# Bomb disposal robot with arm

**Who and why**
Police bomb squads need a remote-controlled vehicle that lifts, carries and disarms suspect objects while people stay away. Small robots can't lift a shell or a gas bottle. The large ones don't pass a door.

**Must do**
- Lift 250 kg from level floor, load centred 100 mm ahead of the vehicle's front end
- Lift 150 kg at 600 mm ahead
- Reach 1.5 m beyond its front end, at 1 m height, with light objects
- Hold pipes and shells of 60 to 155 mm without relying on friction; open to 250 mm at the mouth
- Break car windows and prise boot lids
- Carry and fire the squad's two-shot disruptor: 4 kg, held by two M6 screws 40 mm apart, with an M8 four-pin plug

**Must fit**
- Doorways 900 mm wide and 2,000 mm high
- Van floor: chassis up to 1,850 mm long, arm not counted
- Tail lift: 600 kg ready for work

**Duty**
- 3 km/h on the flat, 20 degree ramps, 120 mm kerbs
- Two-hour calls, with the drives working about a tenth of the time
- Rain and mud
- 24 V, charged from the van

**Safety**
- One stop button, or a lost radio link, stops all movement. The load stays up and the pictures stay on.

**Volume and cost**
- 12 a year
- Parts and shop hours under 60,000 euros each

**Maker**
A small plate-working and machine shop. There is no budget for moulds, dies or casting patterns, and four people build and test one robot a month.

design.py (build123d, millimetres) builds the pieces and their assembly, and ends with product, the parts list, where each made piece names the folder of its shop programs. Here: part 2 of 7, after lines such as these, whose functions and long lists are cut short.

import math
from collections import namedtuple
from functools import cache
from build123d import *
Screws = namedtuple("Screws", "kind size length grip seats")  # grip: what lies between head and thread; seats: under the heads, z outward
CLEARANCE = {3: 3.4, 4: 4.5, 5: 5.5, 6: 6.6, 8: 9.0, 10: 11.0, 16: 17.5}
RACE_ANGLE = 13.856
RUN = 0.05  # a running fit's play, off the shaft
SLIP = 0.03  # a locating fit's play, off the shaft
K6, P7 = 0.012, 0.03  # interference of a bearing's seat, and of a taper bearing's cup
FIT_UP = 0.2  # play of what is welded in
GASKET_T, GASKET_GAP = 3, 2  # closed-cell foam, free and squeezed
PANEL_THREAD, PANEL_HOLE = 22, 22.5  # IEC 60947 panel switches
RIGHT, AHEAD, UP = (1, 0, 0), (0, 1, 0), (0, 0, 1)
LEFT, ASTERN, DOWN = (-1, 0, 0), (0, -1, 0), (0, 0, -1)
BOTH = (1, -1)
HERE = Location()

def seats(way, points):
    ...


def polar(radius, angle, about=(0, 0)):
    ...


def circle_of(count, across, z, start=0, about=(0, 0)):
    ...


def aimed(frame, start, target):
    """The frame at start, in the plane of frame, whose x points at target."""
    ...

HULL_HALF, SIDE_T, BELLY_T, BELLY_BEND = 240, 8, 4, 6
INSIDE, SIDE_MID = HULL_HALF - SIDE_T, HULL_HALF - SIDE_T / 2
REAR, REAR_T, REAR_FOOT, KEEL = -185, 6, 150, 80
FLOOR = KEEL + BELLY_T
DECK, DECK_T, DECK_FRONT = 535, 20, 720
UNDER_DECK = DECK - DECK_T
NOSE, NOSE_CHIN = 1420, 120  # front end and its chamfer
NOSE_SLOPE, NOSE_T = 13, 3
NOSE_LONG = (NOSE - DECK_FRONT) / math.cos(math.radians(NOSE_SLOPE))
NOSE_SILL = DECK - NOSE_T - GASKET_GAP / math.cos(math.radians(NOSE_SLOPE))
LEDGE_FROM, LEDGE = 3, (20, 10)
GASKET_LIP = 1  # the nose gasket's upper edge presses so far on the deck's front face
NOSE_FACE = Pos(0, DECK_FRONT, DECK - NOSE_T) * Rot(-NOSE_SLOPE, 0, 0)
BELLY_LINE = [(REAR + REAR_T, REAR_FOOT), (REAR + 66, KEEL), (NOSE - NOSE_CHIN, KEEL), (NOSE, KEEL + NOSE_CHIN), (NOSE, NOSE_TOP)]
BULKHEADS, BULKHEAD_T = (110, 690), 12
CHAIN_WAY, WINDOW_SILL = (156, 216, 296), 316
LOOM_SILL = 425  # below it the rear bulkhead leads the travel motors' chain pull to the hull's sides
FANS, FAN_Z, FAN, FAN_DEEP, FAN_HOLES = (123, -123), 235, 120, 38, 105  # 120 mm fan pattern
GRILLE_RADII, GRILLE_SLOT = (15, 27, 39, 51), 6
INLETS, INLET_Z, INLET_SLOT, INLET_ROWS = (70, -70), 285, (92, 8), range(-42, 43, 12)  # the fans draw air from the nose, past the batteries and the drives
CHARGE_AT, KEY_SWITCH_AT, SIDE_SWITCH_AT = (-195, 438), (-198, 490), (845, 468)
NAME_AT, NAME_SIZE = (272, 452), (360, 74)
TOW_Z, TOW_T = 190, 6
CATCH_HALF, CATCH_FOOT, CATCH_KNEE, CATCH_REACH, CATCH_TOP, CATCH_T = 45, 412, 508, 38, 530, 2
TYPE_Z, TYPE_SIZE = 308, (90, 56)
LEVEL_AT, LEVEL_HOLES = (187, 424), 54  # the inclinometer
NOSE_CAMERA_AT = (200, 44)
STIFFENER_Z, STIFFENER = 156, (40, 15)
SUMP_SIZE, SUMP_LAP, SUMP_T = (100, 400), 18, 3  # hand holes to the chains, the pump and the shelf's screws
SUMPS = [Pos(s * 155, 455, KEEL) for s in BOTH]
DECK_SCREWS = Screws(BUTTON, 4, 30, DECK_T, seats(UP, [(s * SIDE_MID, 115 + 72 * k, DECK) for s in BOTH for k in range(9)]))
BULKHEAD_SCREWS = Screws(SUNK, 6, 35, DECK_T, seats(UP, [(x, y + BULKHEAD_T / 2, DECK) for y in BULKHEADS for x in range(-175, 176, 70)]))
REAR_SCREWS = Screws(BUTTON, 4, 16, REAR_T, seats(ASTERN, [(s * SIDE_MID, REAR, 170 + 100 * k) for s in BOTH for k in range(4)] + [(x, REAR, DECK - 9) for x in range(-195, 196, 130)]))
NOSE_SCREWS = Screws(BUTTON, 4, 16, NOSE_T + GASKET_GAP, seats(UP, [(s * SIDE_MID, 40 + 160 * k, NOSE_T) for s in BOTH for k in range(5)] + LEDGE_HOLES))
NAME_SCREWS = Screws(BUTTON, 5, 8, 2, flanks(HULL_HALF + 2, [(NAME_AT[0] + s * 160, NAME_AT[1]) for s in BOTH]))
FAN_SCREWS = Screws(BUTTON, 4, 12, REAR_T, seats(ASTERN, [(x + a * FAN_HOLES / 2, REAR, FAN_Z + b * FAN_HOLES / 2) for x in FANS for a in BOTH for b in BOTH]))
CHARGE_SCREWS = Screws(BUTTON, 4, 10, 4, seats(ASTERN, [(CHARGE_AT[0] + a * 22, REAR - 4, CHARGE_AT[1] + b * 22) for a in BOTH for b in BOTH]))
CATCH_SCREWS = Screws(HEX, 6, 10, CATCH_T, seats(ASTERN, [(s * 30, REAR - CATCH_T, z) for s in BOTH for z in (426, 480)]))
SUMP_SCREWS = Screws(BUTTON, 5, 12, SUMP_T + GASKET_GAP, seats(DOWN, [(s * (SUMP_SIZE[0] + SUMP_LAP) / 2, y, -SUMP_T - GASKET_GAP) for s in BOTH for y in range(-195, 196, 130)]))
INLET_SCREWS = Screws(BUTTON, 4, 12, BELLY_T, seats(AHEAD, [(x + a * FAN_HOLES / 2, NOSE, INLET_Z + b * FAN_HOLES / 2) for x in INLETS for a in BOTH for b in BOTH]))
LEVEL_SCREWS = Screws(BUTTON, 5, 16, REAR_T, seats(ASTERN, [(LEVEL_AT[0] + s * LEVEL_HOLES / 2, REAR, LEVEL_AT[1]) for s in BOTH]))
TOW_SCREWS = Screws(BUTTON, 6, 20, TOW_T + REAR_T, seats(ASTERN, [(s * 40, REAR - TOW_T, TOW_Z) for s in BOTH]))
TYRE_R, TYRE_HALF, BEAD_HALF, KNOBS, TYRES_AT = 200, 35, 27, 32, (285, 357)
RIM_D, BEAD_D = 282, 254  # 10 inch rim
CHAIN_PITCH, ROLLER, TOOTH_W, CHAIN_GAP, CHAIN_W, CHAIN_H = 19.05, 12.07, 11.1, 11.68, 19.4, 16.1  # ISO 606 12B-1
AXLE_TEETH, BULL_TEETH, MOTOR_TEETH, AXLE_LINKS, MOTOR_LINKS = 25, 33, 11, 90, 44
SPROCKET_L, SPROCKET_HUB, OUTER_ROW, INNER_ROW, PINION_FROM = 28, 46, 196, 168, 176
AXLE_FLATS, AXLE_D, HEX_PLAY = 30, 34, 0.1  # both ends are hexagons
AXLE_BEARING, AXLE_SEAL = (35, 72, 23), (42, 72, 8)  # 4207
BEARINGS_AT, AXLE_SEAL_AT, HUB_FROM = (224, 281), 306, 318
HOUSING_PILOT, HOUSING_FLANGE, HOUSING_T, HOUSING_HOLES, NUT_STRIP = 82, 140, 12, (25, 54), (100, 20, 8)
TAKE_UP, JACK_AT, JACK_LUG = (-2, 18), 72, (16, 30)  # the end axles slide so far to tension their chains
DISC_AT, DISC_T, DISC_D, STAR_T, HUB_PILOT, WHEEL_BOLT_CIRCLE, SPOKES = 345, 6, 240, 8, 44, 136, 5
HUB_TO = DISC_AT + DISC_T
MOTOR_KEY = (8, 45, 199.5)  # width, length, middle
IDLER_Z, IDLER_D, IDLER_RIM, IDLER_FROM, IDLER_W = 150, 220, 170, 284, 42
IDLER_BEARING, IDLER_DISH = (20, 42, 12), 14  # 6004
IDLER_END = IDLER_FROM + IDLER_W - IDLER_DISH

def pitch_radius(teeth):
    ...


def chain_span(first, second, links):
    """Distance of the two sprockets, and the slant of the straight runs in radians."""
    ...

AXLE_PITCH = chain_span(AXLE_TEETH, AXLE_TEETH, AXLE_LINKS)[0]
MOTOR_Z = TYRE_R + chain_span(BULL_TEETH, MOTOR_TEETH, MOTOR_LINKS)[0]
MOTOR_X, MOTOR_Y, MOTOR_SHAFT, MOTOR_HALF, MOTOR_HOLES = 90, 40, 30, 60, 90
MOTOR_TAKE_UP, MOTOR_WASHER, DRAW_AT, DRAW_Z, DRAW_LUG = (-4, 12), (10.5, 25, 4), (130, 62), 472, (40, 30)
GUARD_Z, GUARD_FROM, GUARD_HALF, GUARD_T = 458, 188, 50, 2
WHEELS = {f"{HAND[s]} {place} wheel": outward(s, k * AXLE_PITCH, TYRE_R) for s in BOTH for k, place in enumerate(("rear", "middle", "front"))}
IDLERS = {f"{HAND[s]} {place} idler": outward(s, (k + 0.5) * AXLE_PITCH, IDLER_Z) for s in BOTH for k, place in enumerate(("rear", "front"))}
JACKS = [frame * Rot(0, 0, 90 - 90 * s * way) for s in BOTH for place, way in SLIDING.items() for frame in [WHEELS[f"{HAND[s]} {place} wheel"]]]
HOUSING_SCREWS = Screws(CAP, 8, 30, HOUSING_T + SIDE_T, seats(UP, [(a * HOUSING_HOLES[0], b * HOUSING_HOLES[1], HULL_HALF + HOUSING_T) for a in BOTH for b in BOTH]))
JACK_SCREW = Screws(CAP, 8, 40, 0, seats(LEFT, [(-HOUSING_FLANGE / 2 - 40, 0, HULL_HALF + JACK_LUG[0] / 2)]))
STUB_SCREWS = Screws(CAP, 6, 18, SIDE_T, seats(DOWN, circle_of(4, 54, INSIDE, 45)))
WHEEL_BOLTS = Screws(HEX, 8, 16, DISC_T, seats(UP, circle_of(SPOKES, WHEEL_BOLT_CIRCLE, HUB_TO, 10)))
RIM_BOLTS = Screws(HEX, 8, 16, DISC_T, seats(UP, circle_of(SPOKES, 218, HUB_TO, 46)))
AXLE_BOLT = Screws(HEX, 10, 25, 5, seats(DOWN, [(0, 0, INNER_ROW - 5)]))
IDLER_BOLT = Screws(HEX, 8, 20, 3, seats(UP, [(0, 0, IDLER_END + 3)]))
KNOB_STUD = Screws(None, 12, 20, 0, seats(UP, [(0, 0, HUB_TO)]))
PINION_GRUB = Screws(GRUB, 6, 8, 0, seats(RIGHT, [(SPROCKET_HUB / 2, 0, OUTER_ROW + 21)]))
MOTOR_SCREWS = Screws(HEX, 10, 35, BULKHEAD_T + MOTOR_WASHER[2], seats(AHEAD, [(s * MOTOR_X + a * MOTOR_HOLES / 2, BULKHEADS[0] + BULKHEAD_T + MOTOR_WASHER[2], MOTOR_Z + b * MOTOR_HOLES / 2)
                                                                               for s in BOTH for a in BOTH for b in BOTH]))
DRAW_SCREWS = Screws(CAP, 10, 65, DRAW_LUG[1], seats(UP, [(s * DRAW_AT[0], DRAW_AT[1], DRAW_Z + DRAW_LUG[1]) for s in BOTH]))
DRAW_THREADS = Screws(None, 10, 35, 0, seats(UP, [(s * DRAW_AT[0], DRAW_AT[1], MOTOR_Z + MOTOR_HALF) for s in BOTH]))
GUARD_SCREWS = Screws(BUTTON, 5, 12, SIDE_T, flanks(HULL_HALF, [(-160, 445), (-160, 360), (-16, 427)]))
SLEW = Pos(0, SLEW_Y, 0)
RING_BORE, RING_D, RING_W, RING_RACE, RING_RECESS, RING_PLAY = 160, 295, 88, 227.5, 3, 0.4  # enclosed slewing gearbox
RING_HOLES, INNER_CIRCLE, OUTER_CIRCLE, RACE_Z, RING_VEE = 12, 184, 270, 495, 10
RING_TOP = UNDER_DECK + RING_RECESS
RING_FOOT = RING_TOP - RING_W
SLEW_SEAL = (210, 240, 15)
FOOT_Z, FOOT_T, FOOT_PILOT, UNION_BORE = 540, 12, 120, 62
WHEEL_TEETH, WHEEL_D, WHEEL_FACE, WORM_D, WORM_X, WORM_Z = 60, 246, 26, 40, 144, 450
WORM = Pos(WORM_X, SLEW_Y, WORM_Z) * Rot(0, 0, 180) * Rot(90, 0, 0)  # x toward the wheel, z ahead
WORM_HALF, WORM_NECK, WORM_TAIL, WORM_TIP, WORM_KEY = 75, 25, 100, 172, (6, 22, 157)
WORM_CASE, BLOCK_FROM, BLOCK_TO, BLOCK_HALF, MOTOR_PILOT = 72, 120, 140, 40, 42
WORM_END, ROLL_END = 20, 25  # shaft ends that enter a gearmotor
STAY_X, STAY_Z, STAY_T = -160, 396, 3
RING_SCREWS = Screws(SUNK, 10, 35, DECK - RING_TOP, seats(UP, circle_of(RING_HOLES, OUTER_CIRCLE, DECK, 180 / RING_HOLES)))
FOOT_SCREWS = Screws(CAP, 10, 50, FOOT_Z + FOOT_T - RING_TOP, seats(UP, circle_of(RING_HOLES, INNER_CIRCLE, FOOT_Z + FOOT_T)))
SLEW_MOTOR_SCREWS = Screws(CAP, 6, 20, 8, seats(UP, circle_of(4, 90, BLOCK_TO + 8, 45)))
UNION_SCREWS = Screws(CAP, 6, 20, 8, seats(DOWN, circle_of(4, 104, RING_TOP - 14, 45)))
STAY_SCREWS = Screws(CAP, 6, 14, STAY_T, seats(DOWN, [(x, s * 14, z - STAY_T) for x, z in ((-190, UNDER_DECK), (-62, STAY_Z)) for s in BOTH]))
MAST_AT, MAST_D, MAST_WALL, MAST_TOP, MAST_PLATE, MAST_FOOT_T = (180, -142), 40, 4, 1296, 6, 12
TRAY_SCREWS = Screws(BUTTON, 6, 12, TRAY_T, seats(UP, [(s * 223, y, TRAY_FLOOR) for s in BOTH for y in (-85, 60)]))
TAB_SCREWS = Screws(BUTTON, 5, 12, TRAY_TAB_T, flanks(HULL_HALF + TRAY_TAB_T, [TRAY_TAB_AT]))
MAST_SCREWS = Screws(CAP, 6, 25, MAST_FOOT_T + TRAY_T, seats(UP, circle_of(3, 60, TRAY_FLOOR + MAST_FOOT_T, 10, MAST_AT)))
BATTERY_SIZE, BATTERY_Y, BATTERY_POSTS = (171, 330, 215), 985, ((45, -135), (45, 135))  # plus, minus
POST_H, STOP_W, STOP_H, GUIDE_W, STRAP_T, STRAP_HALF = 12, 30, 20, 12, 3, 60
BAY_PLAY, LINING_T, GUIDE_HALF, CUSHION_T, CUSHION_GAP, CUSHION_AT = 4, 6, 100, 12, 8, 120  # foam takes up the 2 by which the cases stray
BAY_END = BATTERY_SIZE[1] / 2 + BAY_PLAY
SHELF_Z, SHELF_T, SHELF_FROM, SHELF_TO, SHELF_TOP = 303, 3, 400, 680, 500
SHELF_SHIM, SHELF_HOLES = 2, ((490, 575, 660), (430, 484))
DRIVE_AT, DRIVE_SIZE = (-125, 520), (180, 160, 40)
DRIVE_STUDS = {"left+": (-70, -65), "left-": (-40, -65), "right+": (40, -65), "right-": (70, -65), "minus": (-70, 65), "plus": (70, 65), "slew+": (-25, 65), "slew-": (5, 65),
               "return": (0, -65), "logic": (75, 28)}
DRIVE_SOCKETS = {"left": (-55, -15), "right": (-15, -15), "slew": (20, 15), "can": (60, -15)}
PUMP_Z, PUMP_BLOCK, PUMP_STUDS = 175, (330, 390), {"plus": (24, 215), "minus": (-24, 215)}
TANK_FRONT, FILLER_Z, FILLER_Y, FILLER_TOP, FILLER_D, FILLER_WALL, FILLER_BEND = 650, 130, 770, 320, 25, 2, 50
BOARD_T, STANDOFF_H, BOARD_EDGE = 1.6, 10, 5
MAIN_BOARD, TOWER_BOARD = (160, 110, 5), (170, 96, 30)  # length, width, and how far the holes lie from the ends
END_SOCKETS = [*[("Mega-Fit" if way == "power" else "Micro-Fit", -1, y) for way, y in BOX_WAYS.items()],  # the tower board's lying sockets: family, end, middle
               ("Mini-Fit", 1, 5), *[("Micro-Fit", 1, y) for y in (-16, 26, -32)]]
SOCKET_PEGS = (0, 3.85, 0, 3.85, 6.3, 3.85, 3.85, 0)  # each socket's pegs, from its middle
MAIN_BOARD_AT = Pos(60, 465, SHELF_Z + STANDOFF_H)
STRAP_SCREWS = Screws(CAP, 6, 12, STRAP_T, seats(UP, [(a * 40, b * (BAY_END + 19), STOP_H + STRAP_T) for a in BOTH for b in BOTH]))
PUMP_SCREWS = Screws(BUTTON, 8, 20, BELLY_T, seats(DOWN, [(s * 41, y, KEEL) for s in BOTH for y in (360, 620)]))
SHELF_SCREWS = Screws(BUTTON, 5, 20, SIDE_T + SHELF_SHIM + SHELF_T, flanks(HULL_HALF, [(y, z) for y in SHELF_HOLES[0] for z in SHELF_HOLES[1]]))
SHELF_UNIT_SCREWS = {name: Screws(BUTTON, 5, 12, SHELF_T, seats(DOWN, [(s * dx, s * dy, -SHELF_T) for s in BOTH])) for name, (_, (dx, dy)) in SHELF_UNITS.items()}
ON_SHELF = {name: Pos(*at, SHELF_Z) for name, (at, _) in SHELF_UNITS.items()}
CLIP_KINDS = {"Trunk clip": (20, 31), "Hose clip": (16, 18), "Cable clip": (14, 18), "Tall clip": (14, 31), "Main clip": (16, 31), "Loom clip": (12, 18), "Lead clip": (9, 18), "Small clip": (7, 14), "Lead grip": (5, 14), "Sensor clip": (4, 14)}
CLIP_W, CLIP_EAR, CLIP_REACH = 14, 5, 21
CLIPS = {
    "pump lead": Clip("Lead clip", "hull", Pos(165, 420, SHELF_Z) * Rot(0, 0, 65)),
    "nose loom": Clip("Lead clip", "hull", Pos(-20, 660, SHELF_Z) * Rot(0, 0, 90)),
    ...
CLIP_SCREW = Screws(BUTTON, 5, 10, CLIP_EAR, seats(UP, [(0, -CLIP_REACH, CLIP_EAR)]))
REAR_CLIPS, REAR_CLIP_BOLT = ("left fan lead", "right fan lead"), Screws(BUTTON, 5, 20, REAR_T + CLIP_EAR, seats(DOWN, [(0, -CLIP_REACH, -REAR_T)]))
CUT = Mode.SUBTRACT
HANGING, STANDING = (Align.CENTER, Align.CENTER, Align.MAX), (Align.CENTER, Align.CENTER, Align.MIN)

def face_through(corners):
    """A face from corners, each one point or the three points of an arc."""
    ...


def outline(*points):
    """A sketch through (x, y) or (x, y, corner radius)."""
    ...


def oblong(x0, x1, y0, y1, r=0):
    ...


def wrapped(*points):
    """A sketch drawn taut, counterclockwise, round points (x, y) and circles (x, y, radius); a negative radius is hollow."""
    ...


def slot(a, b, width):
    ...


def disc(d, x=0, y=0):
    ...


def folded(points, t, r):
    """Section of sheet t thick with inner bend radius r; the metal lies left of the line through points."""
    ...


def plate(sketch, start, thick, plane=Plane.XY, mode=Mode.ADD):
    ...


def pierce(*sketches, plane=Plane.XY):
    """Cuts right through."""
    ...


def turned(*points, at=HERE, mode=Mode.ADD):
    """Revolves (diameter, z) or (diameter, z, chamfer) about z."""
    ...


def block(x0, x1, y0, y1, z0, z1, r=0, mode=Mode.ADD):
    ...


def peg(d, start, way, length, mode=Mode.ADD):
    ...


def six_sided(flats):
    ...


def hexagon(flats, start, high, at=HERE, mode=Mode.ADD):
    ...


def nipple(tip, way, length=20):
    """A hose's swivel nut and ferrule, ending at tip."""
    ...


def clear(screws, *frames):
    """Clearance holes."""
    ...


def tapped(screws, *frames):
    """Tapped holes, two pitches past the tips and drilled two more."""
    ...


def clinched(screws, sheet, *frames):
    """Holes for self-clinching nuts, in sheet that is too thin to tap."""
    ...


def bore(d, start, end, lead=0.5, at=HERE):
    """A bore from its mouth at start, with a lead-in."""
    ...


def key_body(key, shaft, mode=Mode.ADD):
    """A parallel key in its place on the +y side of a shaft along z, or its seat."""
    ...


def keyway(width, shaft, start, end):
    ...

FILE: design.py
def make_cone(b):
    taper = math.radians(RACE_ANGLE - b.lean)
    long, low, high = 0.68 * b.cone, b.width - 0.87 * b.cone, b.width - 0.19 * b.cone
    small, large = [2 * (z - b.apex) * math.tan(math.radians(b.lean) - taper) + 0.1 for z in (low, high)]
    cage, flare = (b.bore + b.outer) / 4 + 0.2 * b.roller, 0.41 * b.cone * math.tan(math.radians(b.lean))
    with BuildPart() as part:  # with its cage and rollers; the cup's back lies on z = 0
        with Locations((0, 0, (low + high) / 2)):
            Cone(cage - flare, cage + flare, 0.82 * b.cone)
            Cone(cage - flare - 0.12 * b.roller, cage + flare - 0.12 * b.roller, 0.82 * b.cone, mode=CUT)
        with Locations(*[Rot(0, 0, 360 * k / b.rollers) * Pos(0, 0, b.apex) * Rot(0, b.lean, 0) * Pos(0, 0, b.reach) for k in range(b.rollers)]):
            Cone((b.reach - long / 2) * math.tan(taper), (b.reach + long / 2) * math.tan(taper), long)
        turned((b.bore, b.width - b.cone), (small + 0.24 * b.roller, b.width - b.cone), (small + 0.24 * b.roller, low), (small, low), (large, high),
               (large + 0.7 * b.roller, high), (large + 0.7 * b.roller, b.width), (b.bore, b.width))
        fillet(part.edges().filter_by(GeomType.CIRCLE).group_by(Axis.Z)[-1].sort_by(SortBy.RADIUS)[0], 1)
    return part.part


def make_cup(b):
    race = lambda z: 0.08 + 2 * (z - b.apex) * math.tan(math.radians(RACE_ANGLE))
    with BuildPart() as part:
        turned((b.outer, 0), (b.outer, b.cup), (race(b.cup), b.cup), (race(0), 0))
        fillet(part.edges().filter_by(GeomType.CIRCLE).group_by(Axis.Z)[0].sort_by(SortBy.RADIUS)[-1], 1)
    return part.part


def make_seal(seal):
    d, outer, w = seal
    with BuildPart() as part:
        turned((outer, 0, 0.5), (outer, w), (d + 3, w), (d, 0.4 * w), (d, 0.2 * w), (d + 4, 0.2 * w), (d + 7, w - 2), (outer - 5, w - 2), (outer - 5, 0))
    return part.part


def make_clip(kind):
    d, high = CLIP_KINDS[kind]
    with BuildPart() as part:
        plate(wrapped((-5, 0), (5, 0), (0, high, d / 2 + 3)), -CLIP_W / 2, CLIP_W, Plane.YZ)
        plate(wrapped((CLIP_W / 2, 0), (-CLIP_W / 2, 0), (0, -CLIP_REACH, CLIP_W / 2)), 0, CLIP_EAR)
        pierce(disc(d, 0, high), plane=Plane.YZ)
        clear(CLIP_SCREW)
    return part.part


# ======================================================================== hull
def make_hull_side():
    rounded = [(*p, BELLY_BEND + BELLY_T) for p in BELLY_LINE[1:-1]]
    middle, stubs = WHEELS["right middle wheel"], list(IDLERS.values())[:2]
    take_up = lambda x, y, width: slot(*[(x + along, y) for along in TAKE_UP], width)
    with BuildPart() as part:
        plate(outline(BELLY_LINE[0], *rounded, BELLY_LINE[-1], (DECK_FRONT, NOSE_SILL), (DECK_FRONT, UNDER_DECK), (REAR + REAR_T, UNDER_DECK)), INSIDE, SIDE_T, Plane.YZ)
        pierce(disc(HOUSING_PILOT + FIT_UP, AXLE_PITCH, TYRE_R), *[disc(30.2, stub.position.Y, IDLER_Z) for stub in stubs], disc(PANEL_HOLE, *SIDE_SWITCH_AT), plane=Plane.YZ)
        for jack in JACKS[:2]:
            pierce(take_up(0, 0, HOUSING_PILOT + FIT_UP), *[take_up(seat.position.X, seat.position.Y, CLEARANCE[8]) for seat in HOUSING_SCREWS.seats], plane=Plane(jack))
        clear(HOUSING_SCREWS, middle)
        clear(STUB_SCREWS, *stubs)
        clear(SHELF_SCREWS)
        clear(GUARD_SCREWS)
        for screws in (DECK_SCREWS, REAR_SCREWS, NAME_SCREWS._replace(length=NAME_SCREWS.grip + SIDE_T)):
            tapped(screws)
        tapped(NOSE_SCREWS, NOSE_FACE)
    return part.part


def make_jack_lug():
    wide, long = JACK_LUG
    with BuildPart() as part:
        block(-JACK_AT - wide, -JACK_AT, -long / 2, long / 2, HULL_HALF, HULL_HALF + wide)
        tapped(JACK_SCREW)
    return part.part


def make_draw_lug():
    (x, y), (wide, high) = DRAW_AT, DRAW_LUG
    with BuildPart() as part:  # its screw draws the travel motor up against the chain
        block(x - wide / 2, x + wide / 2, y - 12, BULKHEADS[0], DRAW_Z, DRAW_Z + high)
        clear(DRAW_SCREWS)
    return part.part


def make_nose_ledge():
    with BuildPart() as part:
        block(-INSIDE, INSIDE, LEDGE_FROM, LEDGE_FROM + LEDGE[0], -GASKET_GAP - LEDGE[1], -GASKET_GAP)
        tapped(NOSE_SCREWS)
    return part.part


def make_nose_gasket():
    with BuildPart() as part:
        block(-HULL_HALF - 1, HULL_HALF + 1, -GASKET_LIP, NOSE_LONG, -GASKET_T, 0, 3)
        pierce(oblong(6 - INSIDE, INSIDE - 6, LEDGE_FROM + LEDGE[0], NOSE_LONG - 12, 6))
        clear(NOSE_SCREWS._replace(grip=NOSE_T + GASKET_T))
    return part.part


def make_inlet_filter():
    with BuildPart() as part:
        block(-FAN / 2, FAN / 2, -FAN / 2, FAN / 2, 0, 14, 6)
        block(-48, 48, -48, 48, 0, 3, 6, CUT)
        with Locations((0, 0, 3)), GridLocations(24, 24, 4, 4):  # the mat lies in this grid
            Box(21, 21, 11, align=STANDING, mode=CUT)
        for at in circle_of(4, FAN_HOLES * math.sqrt(2), 0, 45):
            peg(4, at, UP, 10, CUT)
    return part.part


def make_belly():
    with BuildPart() as part:
        plate(folded(BELLY_LINE, BELLY_T, BELLY_BEND), -INSIDE, 2 * INSIDE, Plane.YZ)
        clear(PUMP_SCREWS)
        clear(INLET_SCREWS)
        with BuildSketch(Plane.XZ.offset(-NOSE)):  # air inlets
            with Locations(*[(x, INLET_Z + z) for x in INLETS for z in INLET_ROWS]):
                SlotOverall(*INLET_SLOT)
        extrude(amount=BELLY_T, mode=CUT)
        for place in SUMPS:
            plate(sump_outline(0), 0, BELLY_T, Plane(place), CUT)
        clinched(SUMP_SCREWS, BELLY_T, *SUMPS)
    return part.part


def sump_outline(lap):
    x, y = SUMP_SIZE[0] / 2 + lap, SUMP_SIZE[1] / 2 + lap
    return oblong(-x, x, -y, y, 15)


def make_belly_cover():
    with BuildPart() as part:
        plate(sump_outline(SUMP_LAP), -SUMP_SCREWS.grip, SUMP_T)
        clear(SUMP_SCREWS)
    return part.part


def make_belly_gasket():
    with BuildPart() as part:
        plate(sump_outline(SUMP_LAP), -GASKET_GAP, GASKET_T)
        pierce(sump_outline(0))
        clear(SUMP_SCREWS._replace(grip=SUMP_T + GASKET_T))
    return part.part


def make_rear_stiffener():
    with BuildPart() as part:  # leads the towing ring's pull to the hull's sides
        block(7 - INSIDE, INSIDE - 7, REAR + REAR_T, REAR + REAR_T + STIFFENER[0], STIFFENER_Z, STIFFENER_Z + STIFFENER[1])
    return part.part


def bulkhead(y, way_from):
    plate(oblong(-INSIDE, INSIDE, FLOOR, UNDER_DECK), -y - BULKHEAD_T, BULKHEAD_T, Plane.XZ)
    pierce(*[oblong(s * way_from, s * CHAIN_WAY[1], 0, CHAIN_WAY[2], 10) for s in BOTH], plane=Plane.XZ)
    tapped(BULKHEAD_SCREWS)


def make_rear_bulkhead():
    with BuildPart() as part:
        bulkhead(BULKHEADS[0], CHAIN_WAY[0])
        pierce(outline(*[(x, z, 12) for x, z in ((-138, 110), (138, 110), (138, 330), (30, 330), (30, 460), (-30, 460), (-30, 330), (-138, 330))]),
               *[oblong(s * CHAIN_WAY[0], s * 210, LOOM_SILL, 480, 20) for s in BOTH],
               *[slot(*[(s.position.X, s.position.Z + z) for z in MOTOR_TAKE_UP], CLEARANCE[MOTOR_SCREWS.size]) for s in MOTOR_SCREWS.seats], plane=Plane.XZ)  # the slots tension the motor chains
    return part.part


def make_front_bulkhead():
    with BuildPart() as part:
        bulkhead(BULKHEADS[1], INNER_ROW - SPROCKET_L - 4)  # the middle sprockets slide onto their axles in the chain ways
        pierce(oblong(-112, 112, 110, 272, 12), oblong(-205, 205, WINDOW_SILL, 465, 20), plane=Plane.XZ)
    return part.part


def make_deck():
    with BuildPart() as part:  # bedded in flange sealant, like the rear plate, the tray and the axle housings
        block(-HULL_HALF, HULL_HALF, REAR + REAR_T, DECK_FRONT, UNDER_DECK, DECK)
        pierce(outline(*[(x, y, 12) for x, y in ((-208, -160), (135, -160), (135, -97), (208, -97), (208, 72), (-208, 72))]), disc(24, *MAST_AT))  # under the tray
        bore(RING_D + RING_PLAY, UNDER_DECK, RING_TOP, at=SLEW)
        bore(SLEW_SEAL[1], RING_TOP, DECK, at=SLEW)
        clear(DECK_SCREWS)
        clear(BULKHEAD_SCREWS)
        clear(RING_SCREWS, SLEW)
        tapped(STAY_SCREWS, SLEW)
        for screws in (TRAY_SCREWS, TAB_SCREWS, MAST_SCREWS, REAR_SCREWS):
            tapped(screws)
    return part.part


def make_rear_plate():
    with BuildPart() as part:
        plate(oblong(-HULL_HALF, HULL_HALF, REAR_FOOT, DECK - 0.5, 2), -REAR - REAR_T, REAR_T, Plane.XZ)
        with BuildSketch(Plane.XZ.offset(-REAR)):  # fan grilles
            with Locations(*[(x, FAN_Z) for x in FANS]):
                for r in GRILLE_RADII:
                    bridge = math.degrees((GRILLE_SLOT + 0.5) / r)
                    for start in (90, 210, 330):
                        SlotArc(Edge.make_circle(r, start_angle=start + bridge, end_angle=start + 120 - bridge), GRILLE_SLOT)
        extrude(amount=-REAR_T, mode=CUT)
        pierce(disc(38, *CHARGE_AT), disc(PANEL_HOLE, *KEY_SWITCH_AT), plane=Plane.XZ)
        for screws in (REAR_SCREWS, FAN_SCREWS, TOW_SCREWS, LEVEL_SCREWS):
            clear(screws)
        clear(REAR_CLIP_BOLT, *[CLIPS[name].place for name in REAR_CLIPS])
        tapped(CHARGE_SCREWS)
        tapped(CATCH_SCREWS)
    return part.part


def make_nose_cover():
    with BuildPart() as part:
        block(-HULL_HALF - 1.5, HULL_HALF + 1.5, 0.5, NOSE_LONG, 0, NOSE_T, 3)
        pierce(disc(PANEL_HOLE, *NOSE_CAMERA_AT))
        clear(NOSE_SCREWS)
    return part.part


def make_name_plate():
    (y, z), (long, high) = NAME_AT, NAME_SIZE
    with BuildPart() as part:
        plate(oblong(y - long / 2, y + long / 2, z - high / 2, z + high / 2, 30), HULL_HALF, 2, Plane.YZ)
        clear(NAME_SCREWS)
    return part.part


def make_switch_plate():
    with BuildPart() as part:
        block(-42, 42, -24, 24, 0, 2, 6)
        pierce(disc(PANEL_HOLE))
    return part.part


def make_catch_plate():
    with BuildPart() as part:
        plate(folded([(REAR, CATCH_FOOT), (REAR, CATCH_KNEE), (REAR - CATCH_REACH, CATCH_KNEE), (REAR - CATCH_REACH, CATCH_TOP)], CATCH_T, 2), -CATCH_HALF, 2 * CATCH_HALF, Plane.YZ)
        clear(CATCH_SCREWS)
    return part.part


def make_type_plate():
    wide, high = TYPE_SIZE
    with BuildPart() as part:
        plate(oblong(-wide / 2, wide / 2, TYPE_Z - high / 2, TYPE_Z + high / 2, 5), -REAR, 1, Plane.XZ)
    return part.part


def make_inclinometer():
    x, z = LEVEL_AT
    with BuildPart() as part:
        plate(oblong(x - 35, x + 35, z - 20, z + 20, 6), -REAR - REAR_T - 24, 24, Plane.XZ)
        tapped(LEVEL_SCREWS)
    return part.part


def make_tow_bar():
    with BuildPart() as part:
        plate(oblong(-86, 86, TOW_Z - 11, TOW_Z + 13, 2), -REAR, TOW_T, Plane.XZ)
        pierce(*[disc(12, s * (FANS[0] - FAN_HOLES / 2), FAN_Z - FAN_HOLES / 2) for s in BOTH], plane=Plane.XZ)  # round two fan screws
        clear(TOW_SCREWS)
    return part.part


def make_tow_ring():
    with BuildPart() as part:  # hangs from its origin
        with Locations(Pos(0, 0, -24) * Rot(90, 0, 0)):
            Torus(24, 4)
    return part.part


def make_fan():
    with BuildPart() as part:
        block(-FAN / 2, FAN / 2, -FAN / 2, FAN / 2, 0, FAN_DEEP, 6)
        pierce(disc(FAN - 5))
        peg(46, (0, 0, 0), UP, FAN_DEEP - 2)
        with PolarLocations(40, 4, 45):
            Box(40, 5, 3, align=STANDING)
        with Locations((0, 0, 20)), PolarLocations(37, 7):
            Box(34, 28, 1.5, rotation=(45, 0, 0))
        for at in circle_of(4, FAN_HOLES * math.sqrt(2), 0, 45):
            peg(4, at, UP, 10, CUT)
    return part.part


def make_charge_socket():
    with BuildPart() as part:
        block(-27, 27, -27, 27, 0, 4, 4)
        turned((0, -32), (36, -32, 2), (36, 4), (44, 4), (44, 20), (50, 20), (50, 32, 4), (0, 32))
        block(-9, 9, 20, 29, 10, 30, 2)  # hinge of the lid
        for at in circle_of(4, 44 * math.sqrt(2), 0, 45):
            peg(CLEARANCE[4], at, UP, 4, CUT)
    return part.part


def make_key_switch():
    with BuildPart() as part:
        turned((0, -42), (20, -42), (20, -16), (PANEL_THREAD, -16), (PANEL_THREAD, 0), (28, 0), (28, 10, 1), (0, 10))
        block(-21, 21, -19, 19, 0, 3, 3)
        block(-1.2, 1.2, -11, 11, 10, 32)
    return part.part


def make_stop_button():
    with BuildPart() as part:
        turned((0, -48), (20, -48), (20, -22), (PANEL_THREAD, -22), (PANEL_THREAD, 0), (30, 0), (30, 8), (20, 8), (20, 16), (40, 16), (40, 27, 4), (0, 27))
    return part.part


def make_isolator():
    with BuildPart() as part:  # its body bears on the hull's inside at z = 0
        block(-32, 32, -24, 24, -36, 0, 8)
        peg(PANEL_THREAD, (0, 0, 0), UP, 20)
        block(-10, 10, -3, 3, 20, 42)
        for s in BOTH:
            peg(10, (s * 18, 0, -36), DOWN, 16)
    return part.part


def make_nose_camera():
    with BuildPart() as part:
        turned((0, -12), (PANEL_THREAD, -12), (PANEL_THREAD, 0), (40, 0), (40, 5), (22, 10), (22, 22), (0, 22))
        with Locations((0, 0, 36)):
            Sphere(25)
        peg(26, (0, 0, 36), (0, *polar(1, NOSE_SLOPE)), 29)
    return part.part


# ======================================================================== running gear
def make_axle_housing():
    d, w = AXLE_BEARING[1] - K6, AXLE_BEARING[2]
    inner, outer, end = BEARINGS_AT[0], BEARINGS_AT[1], HUB_FROM - 3
    with BuildPart() as part:
        turned((d, inner, 0.5), (HOUSING_PILOT, inner, 1), (HOUSING_PILOT, HULL_HALF), (HOUSING_FLANGE, HULL_HALF, 0.5), (HOUSING_FLANGE, HULL_HALF + HOUSING_T, 0.5),
               (84, HULL_HALF + HOUSING_T), (84, end, 1), (d, end, 1), (d, outer), (d - 7, outer), (d - 7, inner + w), (d, inner + w))
        clear(HOUSING_SCREWS)
    return part.part


def make_nut_strip():
    long, wide, thick = NUT_STRIP
    with BuildPart() as part:
        block(-long / 2, long / 2, HOUSING_HOLES[1] - wide / 2, HOUSING_HOLES[1] + wide / 2, INSIDE - thick, INSIDE)
        tapped(HOUSING_SCREWS)
    return part.part


AXLE_ENDS = ((INNER_ROW + 0.5, BEARINGS_AT[0] + 0.5), (HUB_TO - 0.5, HUB_FROM))  # each hexagon's tip and root


def axle_blank():
    (tail, shoulder), (tip, _) = AXLE_ENDS
    seat, collar = AXLE_BEARING[0] + K6, BEARINGS_AT[1] + AXLE_BEARING[2]
    turned((0, tail), (AXLE_D, tail, 2.5), (AXLE_D, shoulder), (seat, shoulder + 2), (seat, collar), (AXLE_SEAL[0], collar, 1), (AXLE_SEAL[0], HUB_FROM, 0.5), (AXLE_D, HUB_FROM), (AXLE_D, tip, 2.5), (0, tip))
    tapped(AXLE_BOLT)
    tapped(KNOB_STUD)


def make_axle():
    with BuildPart() as part:
        axle_blank()
        for tip, root in AXLE_ENDS:
            with BuildSketch(Plane.XY.offset(root)):
                Circle(AXLE_D)
                add(six_sided(AXLE_FLATS - HEX_PLAY), mode=CUT)
            extrude(amount=tip - root, mode=CUT)
    return part.part


def sleeve(d, outer, start, end):
    with BuildPart() as part:
        turned((d, start, 0.5), (outer, start, 0.5), (outer, end, 0.5), (d, end, 0.5))
    return part.part


def make_bearing_spacer():
    return sleeve(AXLE_BEARING[0] + 0.2, 42, BEARINGS_AT[0] + AXLE_BEARING[2], BEARINGS_AT[1])


def make_sprocket_spacer():
    return sleeve(AXLE_D + 0.5, 44, INNER_ROW, OUTER_ROW)


def make_axle_washer():
    with BuildPart() as part:
        plate(disc(SPROCKET_HUB), INNER_ROW - AXLE_BOLT.grip, AXLE_BOLT.grip)
        clear(AXLE_BOLT)
    return part.part


def toothed(teeth, first_gap, start=0):
    r, seat = pitch_radius(teeth), 0.505 * ROLLER
    turned((0, 0), (2 * r - 7, 0), (2 * r + 10, 1.8), (2 * r + 10, TOOTH_W - 1.8), (2 * r - 7, TOOTH_W), (0, TOOTH_W))
    plate(disc(SPROCKET_HUB), start, SPROCKET_L - start)
    pierce(*[Rot(0, 0, first_gap + 360 * k / teeth) * wrapped((r, 0, seat), (r + 6, -9.6), (r + 6, 9.6)) for k in range(teeth)])


def make_sprocket(teeth, first_gap):
    web = pitch_radius(teeth) - 16 - 28  # between the rim and the hub
    with BuildPart() as part:
        toothed(teeth, first_gap)
        pierce(six_sided(AXLE_FLATS), *[disc(0.85 * web, x, y) for x, y, _ in circle_of(6, 58 + web, 0, 30)])
    return part.part


def make_motor_sprocket():
    start = PINION_FROM - OUTER_ROW
    with BuildPart() as part:
        toothed(MOTOR_TEETH, 90, start)
        bore(MOTOR_SHAFT, start, SPROCKET_L)
        keyway(MOTOR_KEY[0], MOTOR_SHAFT, start, SPROCKET_L)
        peg(PINION_GRUB.size, (0, 0, PINION_GRUB.seats[0].position.Z - OUTER_ROW), RIGHT, SPROCKET_HUB, CUT)
    return part.part


def make_motor_washer():
    d, outer, thick = MOTOR_WASHER
    with BuildPart() as part:
        turned((d, 0), (outer, 0), (outer, -thick), (d, -thick))
    return part.part


def chain_guard(side):
    wall, (y, z) = INSIDE - GUARD_T, tuple(GUARD_SCREWS.seats[1].position)[1:]
    with BuildPart() as part:  # keeps the looms off the motor's chain
        plate(folded([(side * x, high) for x, high in ((INSIDE, 415), (INSIDE, GUARD_Z + 10), (GUARD_FROM, GUARD_Z + 10))][::side], GUARD_T, 2), -GUARD_HALF, 2 * GUARD_HALF, Plane.XZ)
        plate(outline((y - 12, z - 12, 6), (y + 12, z - 12, 6), (-GUARD_HALF, 415), (GUARD_HALF, 415), (GUARD_HALF, GUARD_Z), (y - 12, GUARD_Z, 6)), min(side * wall, side * INSIDE), GUARD_T, Plane.YZ)
        clinched(GUARD_SCREWS, GUARD_T)
    return part.part


def make_right_chain_guard():
    return chain_guard(1)


def make_left_chain_guard():
    return chain_guard(-1)


def make_chain(first, second, links):
    apart, slant = chain_span(first, second, links)
    lap, straight = first * (0.25 + slant / 2 / math.pi), apart * math.cos(slant) / CHAIN_PITCH

    def pin(k, out=0):
        j = min(k, links - k)
        if j <= lap:
            x, y = polar(pitch_radius(first) + out, 180 - 360 * j / first)
        elif j <= lap + straight:
            x, y = polar((j - lap) * CHAIN_PITCH, -math.degrees(slant), polar(pitch_radius(first) + out, 90 - math.degrees(slant)))
        else:
            x, y = polar(pitch_radius(second) + out, 360 * (links / 2 - j) / second, (apart, 0))
        return x, y if j == k else -y

    with BuildPart() as part:  # the link plates of each side are drawn as one band
        with BuildSketch(Plane.XY.offset(CHAIN_GAP / 2), Plane.XY.offset(-CHAIN_W / 2)):
            add(outline(*[pin(k, 6) for k in reversed(range(links))]))
            add(outline(*[pin(k, -6) for k in reversed(range(links))]), mode=CUT)
            with Locations(*[pin(k) for k in range(links)]):
                Circle(CHAIN_H / 2)
        extrude(amount=(CHAIN_W - CHAIN_GAP) / 2)
        with Locations(*[pin(k) for k in range(links)]):
            Cylinder(ROLLER / 2, CHAIN_GAP)
    return part.part


def hub_blank():
    d = AXLE_FLATS - 1
    turned((d, HUB_FROM, 1.5), (52, HUB_FROM, 0.5), (52, DISC_AT - STAR_T), (HUB_PILOT, DISC_AT - STAR_T), (HUB_PILOT, HUB_TO, 0.5), (d, HUB_TO, 1.5))


def make_hub():
    with BuildPart() as part:
        hub_blank()
        pierce(six_sided(AXLE_FLATS))
    return part.part


def make_hub_star():
    arms = [(seat.position.X, seat.position.Y) for seat in WHEEL_BOLTS.seats]
    with BuildPart() as part:
        plate(wrapped(*[p for x, y in arms for p in ((x, y, 12), (*polar(50, math.degrees(math.atan2(y, x)) + 180 / SPOKES), -14))]), DISC_AT - STAR_T, STAR_T)
        pierce(disc(HUB_PILOT + FIT_UP))
        tapped(WHEEL_BOLTS)
    return part.part


def make_wheel_disc():
    window = outline((44, -11, 9), (86, -27, 13), (86, 27, 13), (44, 11, 9))
    with BuildPart() as part:
        plate(disc(DISC_D), DISC_AT, DISC_T)
        pierce(disc(HUB_PILOT + 0.5), *[aimed(HERE, (0, 0), seat.position) * window for seat in RIM_BOLTS.seats])
        clear(WHEEL_BOLTS)
        clear(RIM_BOLTS)
    return part.part


def make_rim():
    wells = [p for z in TYRES_AT for p in ((BEAD_D, z - BEAD_HALF - 3), (RIM_D, z - BEAD_HALF - 3), (RIM_D, z - BEAD_HALF), (BEAD_D, z - BEAD_HALF),
                                           (BEAD_D, z + BEAD_HALF), (RIM_D, z + BEAD_HALF), (RIM_D, z + BEAD_HALF + 5, 1.5), (RIM_D - 12, z + BEAD_HALF + 5), (BEAD_D, z + BEAD_HALF + 2.5))]
    inner, outer = TYRES_AT[0] - BEAD_HALF - 3, TYRES_AT[1] + BEAD_HALF
    with BuildPart() as part:
        turned(*wells[1:], (249, outer), (249, outer - 18), (DISC_D + 1, outer - 23), (DISC_D + 1, DISC_AT), (198, DISC_AT), (198, DISC_AT - 12), (249, DISC_AT - 12), (249, inner))
        tapped(RIM_BOLTS)
    return part.part

def make_tyre():
    bead, flange = BEAD_D / 2, RIM_D / 2
    wall = lambda s: [Vector(flange, s * BEAD_HALF), Vector(163, s * (TYRE_HALF - 1)), Vector(184, s * 28)]
    rows = [(0, oblong(186, TYRE_R, -7, 7))]
    rows += [(0.5, outline((183, s * 9), (TYRE_R - 0.5, s * 9), (TYRE_R - 2.5, s * 21), (183, s * 21))) for s in BOTH]
    rows += [(0, outline((172, s * 23), (TYRE_R - 3, s * 23), (TYRE_R - 8, s * TYRE_HALF), (172, s * TYRE_HALF))) for s in BOTH]
    with BuildPart() as part:
        revolve(Plane.XZ * face_through([[Vector(bead, -BEAD_HALF)], wall(-1), [wall(-1)[2], Vector(TYRE_R - 9, 0), wall(1)[2]], wall(1)[::-1], [Vector(bead, BEAD_HALF)]]), axis=Axis.Z)
        with PolarLocations(0, KNOBS):
            add([Solid.revolve(Rot(0, 0, shift * 360 / KNOBS - 3.5) * (Plane.XZ * section), 7, Axis.Z) for shift, section in rows])
    return part.part


def make_wheel_knob():
    with BuildPart() as part:
        turned((0, HUB_TO - KNOB_STUD.length), (KNOB_STUD.size, HUB_TO - KNOB_STUD.length, 1), (KNOB_STUD.size, HUB_TO), (42, HUB_TO), (42, HUB_TO + 5), (28, HUB_TO + 9), (28, HUB_TO + 24), (0, HUB_TO + 24))
        plate(wrapped(*[p for k in range(7) for p in ((*polar(21, 360 * k / 7), 6), (*polar(27, 360 * (k + 0.5) / 7), -5.5))]), HUB_TO + 22, 14)
    return part.part


def make_idler_stub():
    d = IDLER_BEARING[0] + K6
    with BuildPart() as part:
        turned((0, INSIDE + 4), (30, INSIDE + 4, 1), (30, HULL_HALF), (68, HULL_HALF, 0.5), (68, HULL_HALF + 11, 1), (36, HULL_HALF + 11), (36, IDLER_FROM - 4, 1), (d + 6, IDLER_FROM - 4),
               (d + 6, IDLER_FROM), (d, IDLER_FROM), (d, IDLER_END, 1), (0, IDLER_END))
        tapped(STUB_SCREWS)
        tapped(IDLER_BOLT)
    return part.part


def make_idler_wheel():
    d, w, face = IDLER_BEARING[1] - K6, IDLER_BEARING[2], IDLER_FROM + IDLER_W
    with BuildPart() as part:
        turned((d, IDLER_FROM, 0.5), (IDLER_RIM, IDLER_FROM, 1), (IDLER_RIM, face, 1), (IDLER_RIM - 16, face), (IDLER_RIM - 36, IDLER_END), (d, IDLER_END, 0.5),
               (d, IDLER_END - w), (d - 5, IDLER_END - w), (d - 5, IDLER_FROM + w), (d, IDLER_FROM + w))
        pierce(*[disc(25, x, y) for x, y, _ in circle_of(8, 98, 0)])
    return part.part


def make_idler_tread():
    with BuildPart() as part:
        revolve(Plane.XZ * outline((IDLER_RIM / 2 + 0.05, IDLER_FROM), (IDLER_D / 2, IDLER_FROM, 12), (IDLER_D / 2, IDLER_FROM + IDLER_W, 12), (IDLER_RIM / 2 + 0.05, IDLER_FROM + IDLER_W)), axis=Axis.Z)
    return part.part


def make_idler_washer():
    with BuildPart() as part:
        plate(disc(26), IDLER_END, IDLER_BOLT.grip)
        clear(IDLER_BOLT)
    return part.part


MOTOR_GLAND = (BULKHEADS[0] - 2, 290)


def make_travel_motor(side):
    x, low, high = side * MOTOR_X, MOTOR_Z - MOTOR_HALF, MOTOR_Z + MOTOR_HALF
    with BuildPart() as part:
        plate(outline((-MOTOR_HALF, low, 35), (BULKHEADS[0], low), (BULKHEADS[0], high), (-MOTOR_HALF, high, 35)), x - MOTOR_HALF, 2 * MOTOR_HALF, Plane.YZ)  # gearbox
        peg(76, (x, 0, MOTOR_Z), (side, 0, 0), PINION_FROM - MOTOR_X - 2)
        turned((0, 94), (56, 94, 2), (56, 108), (104, 108, 3), (104, 140), (126, 140, 4), (126, low), (0, low), at=Pos(x, MOTOR_Y))  # encoder, brake, motor
        block(x - 25, x + 25, MOTOR_Y, MOTOR_GLAND[0], 235, 310, 4)  # terminal box
        peg(MOTOR_SHAFT + RUN, (side * 130, 0, MOTOR_Z), (side, 0, 0), 60, CUT)
        peg(50, (side * 149.9, 0, MOTOR_Z), (side, 0, 0), 10.2, CUT)
        tapped(MOTOR_SCREWS)
        tapped(DRAW_THREADS)
    return part.part


def make_travel_shaft():
    with BuildPart() as part:
        turned((0, 131), (MOTOR_SHAFT, 131), (MOTOR_SHAFT, 150), (48, 150), (48, 160), (MOTOR_SHAFT, 160), (MOTOR_SHAFT, OUTER_ROW + SPROCKET_L, 1), (0, OUTER_ROW + SPROCKET_L))
        key_body(MOTOR_KEY, MOTOR_SHAFT, CUT)
    return part.part


# ======================================================================== slew drive
def slew_race(play):
    """Where the gearbox's two rings meet, from below: the worm wheel, then the crossed rollers, drawn as a ridge."""
    race, wheel, low, high = RING_RACE + play, WHEEL_D + 4 * play, WORM_Z - WHEEL_FACE / 2 - play, WORM_Z + WHEEL_FACE / 2 + play
    return ((race, RING_FOOT), (race, low), (wheel, low), (wheel, high), (race, high),
            (race, RACE_Z - RING_VEE), (race + 2 * RING_VEE, RACE_Z), (race, RACE_Z + RING_VEE), (race, RING_TOP))


def make_slew_housing():
    along_worm, room = SLEW.inverse() * WORM, WORM_HALF + 0.1
    with BuildPart() as part:
        turned((0, RING_FOOT), (RING_D, RING_FOOT, 5), (RING_D, RING_TOP, 1), (0, RING_TOP))
        turned((0, -WORM_TAIL - 12), (WORM_CASE, -WORM_TAIL - 12, 4), (WORM_CASE, BLOCK_FROM), (0, BLOCK_FROM), at=along_worm)
        plate(oblong(-BLOCK_HALF, BLOCK_HALF, -BLOCK_HALF, BLOCK_HALF, 4), BLOCK_FROM, BLOCK_TO - BLOCK_FROM, Plane(along_worm))  # motor's flange
        peg(8, (WORM_X, 0, WORM_Z), DOWN, WORM_CASE / 2 + 12)  # grease nipple, over the belly's hand hole
        turned((0, RING_FOOT), *slew_race(0.1), (0, RING_TOP), mode=CUT)
        turned((0, -WORM_TAIL - 2), (WORM_NECK + RUN, -WORM_TAIL - 2), (WORM_NECK + RUN, -room), (WORM_D + 6, -room), (WORM_D + 6, room), (WORM_NECK + RUN, room),
               (WORM_NECK + RUN, BLOCK_TO - 8), (MOTOR_PILOT, BLOCK_TO - 8), (MOTOR_PILOT, BLOCK_TO), (0, BLOCK_TO), at=along_worm, mode=CUT)
        tapped(RING_SCREWS)
        tapped(SLEW_MOTOR_SCREWS, along_worm)
    return part.part


def make_slew_inner_ring():
    with BuildPart() as part:
        turned((RING_BORE, RING_FOOT, 1), *slew_race(0), (RING_BORE, RING_TOP, 1))
        tapped(FOOT_SCREWS)
    return part.part


def make_turret_hub():
    with BuildPart() as part:  # the tower's foot and the union's flange are bedded on it in flange sealant
        turned((UNION_BORE, RING_TOP - 6, 1), (RING_BORE - SLIP, RING_TOP - 6, 1), (RING_BORE - SLIP, RING_TOP), (SLEW_SEAL[0], RING_TOP, 1), (SLEW_SEAL[0], FOOT_Z, 1),
               (FOOT_PILOT, FOOT_Z), (FOOT_PILOT, FOOT_Z + 4, 1), (UNION_BORE, FOOT_Z + 4, 1))
        clear(FOOT_SCREWS)
        tapped(UNION_SCREWS)
    return part.part


def make_worm():
    with BuildPart() as part:
        turned((0, -WORM_TAIL), (WORM_NECK, -WORM_TAIL, 1), (WORM_NECK, -WORM_HALF), (WORM_D, -WORM_HALF), (WORM_D, WORM_HALF), (WORM_NECK, WORM_HALF), (WORM_NECK, BLOCK_TO - 10, 1),
               (WORM_END - SLIP, BLOCK_TO - 10), (WORM_END - SLIP, WORM_TIP, 1), (0, WORM_TIP))
        key_body(WORM_KEY, WORM_END, CUT)
    return part.part


def gearmotor_room(d):
    turned((0, 0), (d + 16 + RUN, 0), (d + 16 + RUN, 24), (d + 30, 24), (d + 30, 2 * d + 0.2), (0, 2 * d + 0.2), mode=CUT)


def make_gearmotor_output(d, key):
    with BuildPart() as part:  # hollow and keyed; the gearmotor's flange lies on z = 0
        turned((d, 1, 0.5), (d + 16, 1), (d + 16, 24.1), (d + 28, 24.1), (d + 28, 2 * d + 0.1), (0, 2 * d + 0.1), (0, 2 * d - 5), (d, 2 * d - 5))
        keyway(key[0], d, 0, 2 * d - 5)
    return part.part


def make_slew_motor():
    with BuildPart() as part:
        block(-BLOCK_HALF, BLOCK_HALF, -BLOCK_HALF, BLOCK_HALF, 0, 8, 4)
        turned((0, -3), (MOTOR_PILOT - SLIP, -3, 0.5), (MOTOR_PILOT - SLIP, 0), (72, 0), (72, 72), (78, 72, 1), (78, 190, 2), (68, 190), (68, 228, 3), (0, 228))  # gearhead, motor, brake and encoder
        block(30, 52, -18, 18, 130, 185)  # terminal box
        gearmotor_room(WORM_END)
        peg(36 + RUN, (0, 0, 0), DOWN, 3, CUT)
        clear(SLEW_MOTOR_SCREWS, Pos(0, 0, -BLOCK_TO))
    return part.part


UNION_TOP_PORTS = [(-25, s * 11, 590) for s in BOTH]
SLIP_RING_Z = {"slip ring": 400, "power": 418}  # its leads leave the stator so high
ROTOR_LEADS, ROTOR_WAY = {"slip ring": (12, -25, 585), "power": (23, -16, 585)}, (*polar(1, -50), 0)
UNION_PORTS = [(s * 16, -58, 375) for s in BOTH]


def make_union_rotor():
    with BuildPart() as part:
        turned((0, 350), (56, 350), (56, 360), (45, 360), (45, RING_TOP - 14), (120, RING_TOP - 14), (120, RING_TOP - 6), (UNION_BORE - RUN, RING_TOP - 6), (UNION_BORE - RUN, 560, 1), (0, 560))
        block(-9, 20, -21, 21, 560, 602, 3)
        for lead in ROTOR_LEADS.values():  # slip ring's glands
            peg(12, lead, -Vector(ROTOR_WAY), 20)
        for port in UNION_TOP_PORTS:
            nipple(port, LEFT, 17)
        clear(UNION_SCREWS)
    return part.part


def make_union_stator():
    with BuildPart() as part:
        turned((0, 338), (80, 338, 3), (80, 470, 3), (45 + RUN, 470), (45 + RUN, 360.1), (58, 360.1), (58, 349.9), (0, 349.9))
        block(-74, -30, -24, 24, STAY_Z, STAY_Z + 12, 3)  # torque lug
        for z in SLIP_RING_Z.values():  # slip ring's glands
            peg(12, (0, 36, z), AHEAD, 14)
        for port in UNION_PORTS:
            nipple(port, ASTERN, 26)
        tapped(STAY_SCREWS)
    return part.part


def make_union_stay():
    with BuildPart() as part:
        plate(folded([(-46, STAY_Z), (STAY_X, STAY_Z), (STAY_X, UNDER_DECK), (-204, UNDER_DECK)], STAY_T, 6), -26, 52, Plane.XZ)
        clear(STAY_SCREWS)
        clinched(CLIP_SCREW, STAY_T, *[SLEW.inverse() * CLIPS[name].place for name in ("rear loom", "tray loom")])
    return part.part


# ======================================================================== supply and electrics
def make_battery():
    wide, long, high = BATTERY_SIZE
    with BuildPart() as part:
        block(-wide / 2, wide / 2, -long / 2, long / 2, 0, high, 8)
        chamfer(part.edges().group_by(Axis.Z)[-1], 4)
        for x, y in BATTERY_POSTS:
            peg(20, (x, y, high), UP, POST_H)
            peg(8, (x, y, high), UP, POST_H + 14)
    return part.part


def make_battery_stop():
    with BuildPart() as part:
        block(-120, 120, BAY_END, BAY_END + STOP_W, 0, STOP_H)
        tapped(STRAP_SCREWS)
    return part.part


def make_battery_guide():
    with BuildPart() as part:
        block(BATTERY_SIZE[0] + BAY_PLAY, BATTERY_SIZE[0] + BAY_PLAY + GUIDE_W, -GUIDE_HALF, GUIDE_HALF, 0, STOP_H)
    return part.part


def make_battery_strap():
    y, high = BAY_END, BATTERY_SIZE[2] + CUSHION_GAP
    with BuildPart() as part:
        plate(folded([(-y - STOP_W, STOP_H), (-y, STOP_H), (-y, high), (y, high), (y, STOP_H), (y + STOP_W, STOP_H)], STRAP_T, 4), -STRAP_HALF, 2 * STRAP_HALF, Plane.YZ)
        clear(STRAP_SCREWS)
    return part.part


def make_battery_lining():
    with BuildPart() as part:
        block(-GUIDE_HALF, GUIDE_HALF, -LINING_T, 0, 0, STOP_H)
    return part.part


def make_battery_cushion():
    top = BATTERY_SIZE[2] + CUSHION_GAP
    with BuildPart() as part:
        block(-STRAP_HALF, STRAP_HALF, CUSHION_AT - 35, CUSHION_AT + 35, top - CUSHION_T, top, 5)
    return part.part


PUMP_PORTS = [(s * 48, PUMP_BLOCK[0], PUMP_Z + 80) for s in BOTH]


def make_power_pack():
    rear, front = PUMP_BLOCK
    with BuildPart() as part:
        block(-65, 65, rear, front, FLOOR, PUMP_Z + 65, 4)  # pump and relief valve
        turned((0, 0), (114, 0), (114, 160, 8), (0, 160), at=seats(ASTERN, [(0, rear, PUMP_Z)])[0])  # motor
        plate(oblong(-85, 85, FLOOR + 10, PUMP_Z + 75, 20), -TANK_FRONT, TANK_FRONT - front, Plane.XZ)  # tank
        block(-55, 55, 605, 635, FLOOR, FLOOR + 12)
        peg(40, (0, 610, PUMP_Z + 75), UP, 22)  # breather
        hexagon(36, 0, 26, seats(AHEAD, [(0, TANK_FRONT, FILLER_Z)])[0])  # cutting-ring union for the filler pipe
        peg(FILLER_D, (0, TANK_FRONT + 6, FILLER_Z), AHEAD, 20, CUT)
        block(-38, 38, 200, 230, PUMP_Z, PUMP_Z + 62, 4)
        for x, y in PUMP_STUDS.values():
            peg(8, (x, y, PUMP_Z + 62), UP, 12)
        for x, y, z in PUMP_PORTS:
            block(x - 9, x + 9, y + 20, y + 38, PUMP_Z + 60, z + 9)
            nipple((x, y, z), ASTERN)
        tapped(PUMP_SCREWS)
    return part.part


def make_filler_pipe():
    start = (TANK_FRONT + 6, FILLER_Z)
    with BuildPart() as part:  # the tank is filled and dipped from under the nose cover
        with BuildLine(Plane.YZ):
            FilletPolyline(start, (FILLER_Y, FILLER_Z), (FILLER_Y, FILLER_TOP), radius=FILLER_BEND)
        with BuildSketch(Plane((0, *start), z_dir=AHEAD)):
            Circle(FILLER_D / 2)
            Circle(FILLER_D / 2 - FILLER_WALL, mode=CUT)
        sweep()
    return part.part


def make_dipstick():
    rib = FILLER_D - 2 * FILLER_WALL + 0.2
    with BuildPart() as part:
        turned((0, -135), (4, -135), (4, -16), (rib, -16, 1), (rib, 0), (32, 0), (32, 14, 2), (0, 14))
    return part.part


def board_holes(size):
    return [(a * (size[0] / 2 - size[2]), b * (size[1] / 2 - BOARD_EDGE)) for a in (-1, 0, 1) for b in BOTH]


def standoff_studs(size):
    return Screws(None, 3, 5, 0, seats(UP, [(x, y, -STANDOFF_H) for x, y in board_holes(size)]))


def make_shelf():
    low, half = SHELF_Z - SHELF_T, INSIDE - SHELF_SHIM
    with BuildPart() as part:
        plate(folded([(-half, SHELF_TOP), (-half, low), (half, low), (half, SHELF_TOP)], SHELF_T, 4), -SHELF_TO, SHELF_TO - SHELF_FROM, Plane.XZ)
        clear(SHELF_SCREWS)
        for name, screws in SHELF_UNIT_SCREWS.items():
            clear(screws, ON_SHELF[name])
        tapped(standoff_studs(MAIN_BOARD), MAIN_BOARD_AT)
        clinched(CLIP_SCREW, SHELF_T, CLIPS["pump lead"].place, CLIPS["nose loom"].place)
    return part.part


def make_shelf_shim():
    (first, *_, last), (low, high) = SHELF_HOLES
    with BuildPart() as part:
        plate(oblong(first - 12, last + 12, low - 12, high + 12, 3), INSIDE - SHELF_SHIM, SHELF_SHIM, Plane.YZ)
        clear(SHELF_SCREWS)
    return part.part


def bare_board(size, pegs=()):
    with BuildPart() as part:
        block(-size[0] / 2, size[0] / 2, -size[1] / 2, size[1] / 2, 0, BOARD_T)
        pierce(*[disc(3.2, x, y) for x, y in board_holes(size)], *[disc(3, x, y) for x, y in pegs])
    return part.part


def make_main_board():
    return bare_board(MAIN_BOARD)


def make_tower_board():
    inset = {"Micro-Fit": 4.7, "Mini-Fit": 6.7, "Mega-Fit": 6.7}
    return bare_board(TOWER_BOARD, {(end * (TOWER_BOARD[0] / 2 - inset[family]), y + s * apart) for (family, end, y), apart in zip(END_SOCKETS, SOCKET_PEGS) for s in BOTH})


def make_motor_drive():
    wide, long, high = DRIVE_SIZE
    with BuildPart() as part:
        block(-wide / 2, wide / 2, -long / 2, long / 2, 0, high, 6)
        for name, (x, y) in DRIVE_STUDS.items():
            peg(8 if name in ("plus", "minus") else 6, (x, y, high), UP, 14)
        for x, y in DRIVE_SOCKETS.values():
            block(x - 8, x + 8, y - 6, y + 6, high, high + 8)
        tapped(SHELF_UNIT_SCREWS["drive"])
    return part.part
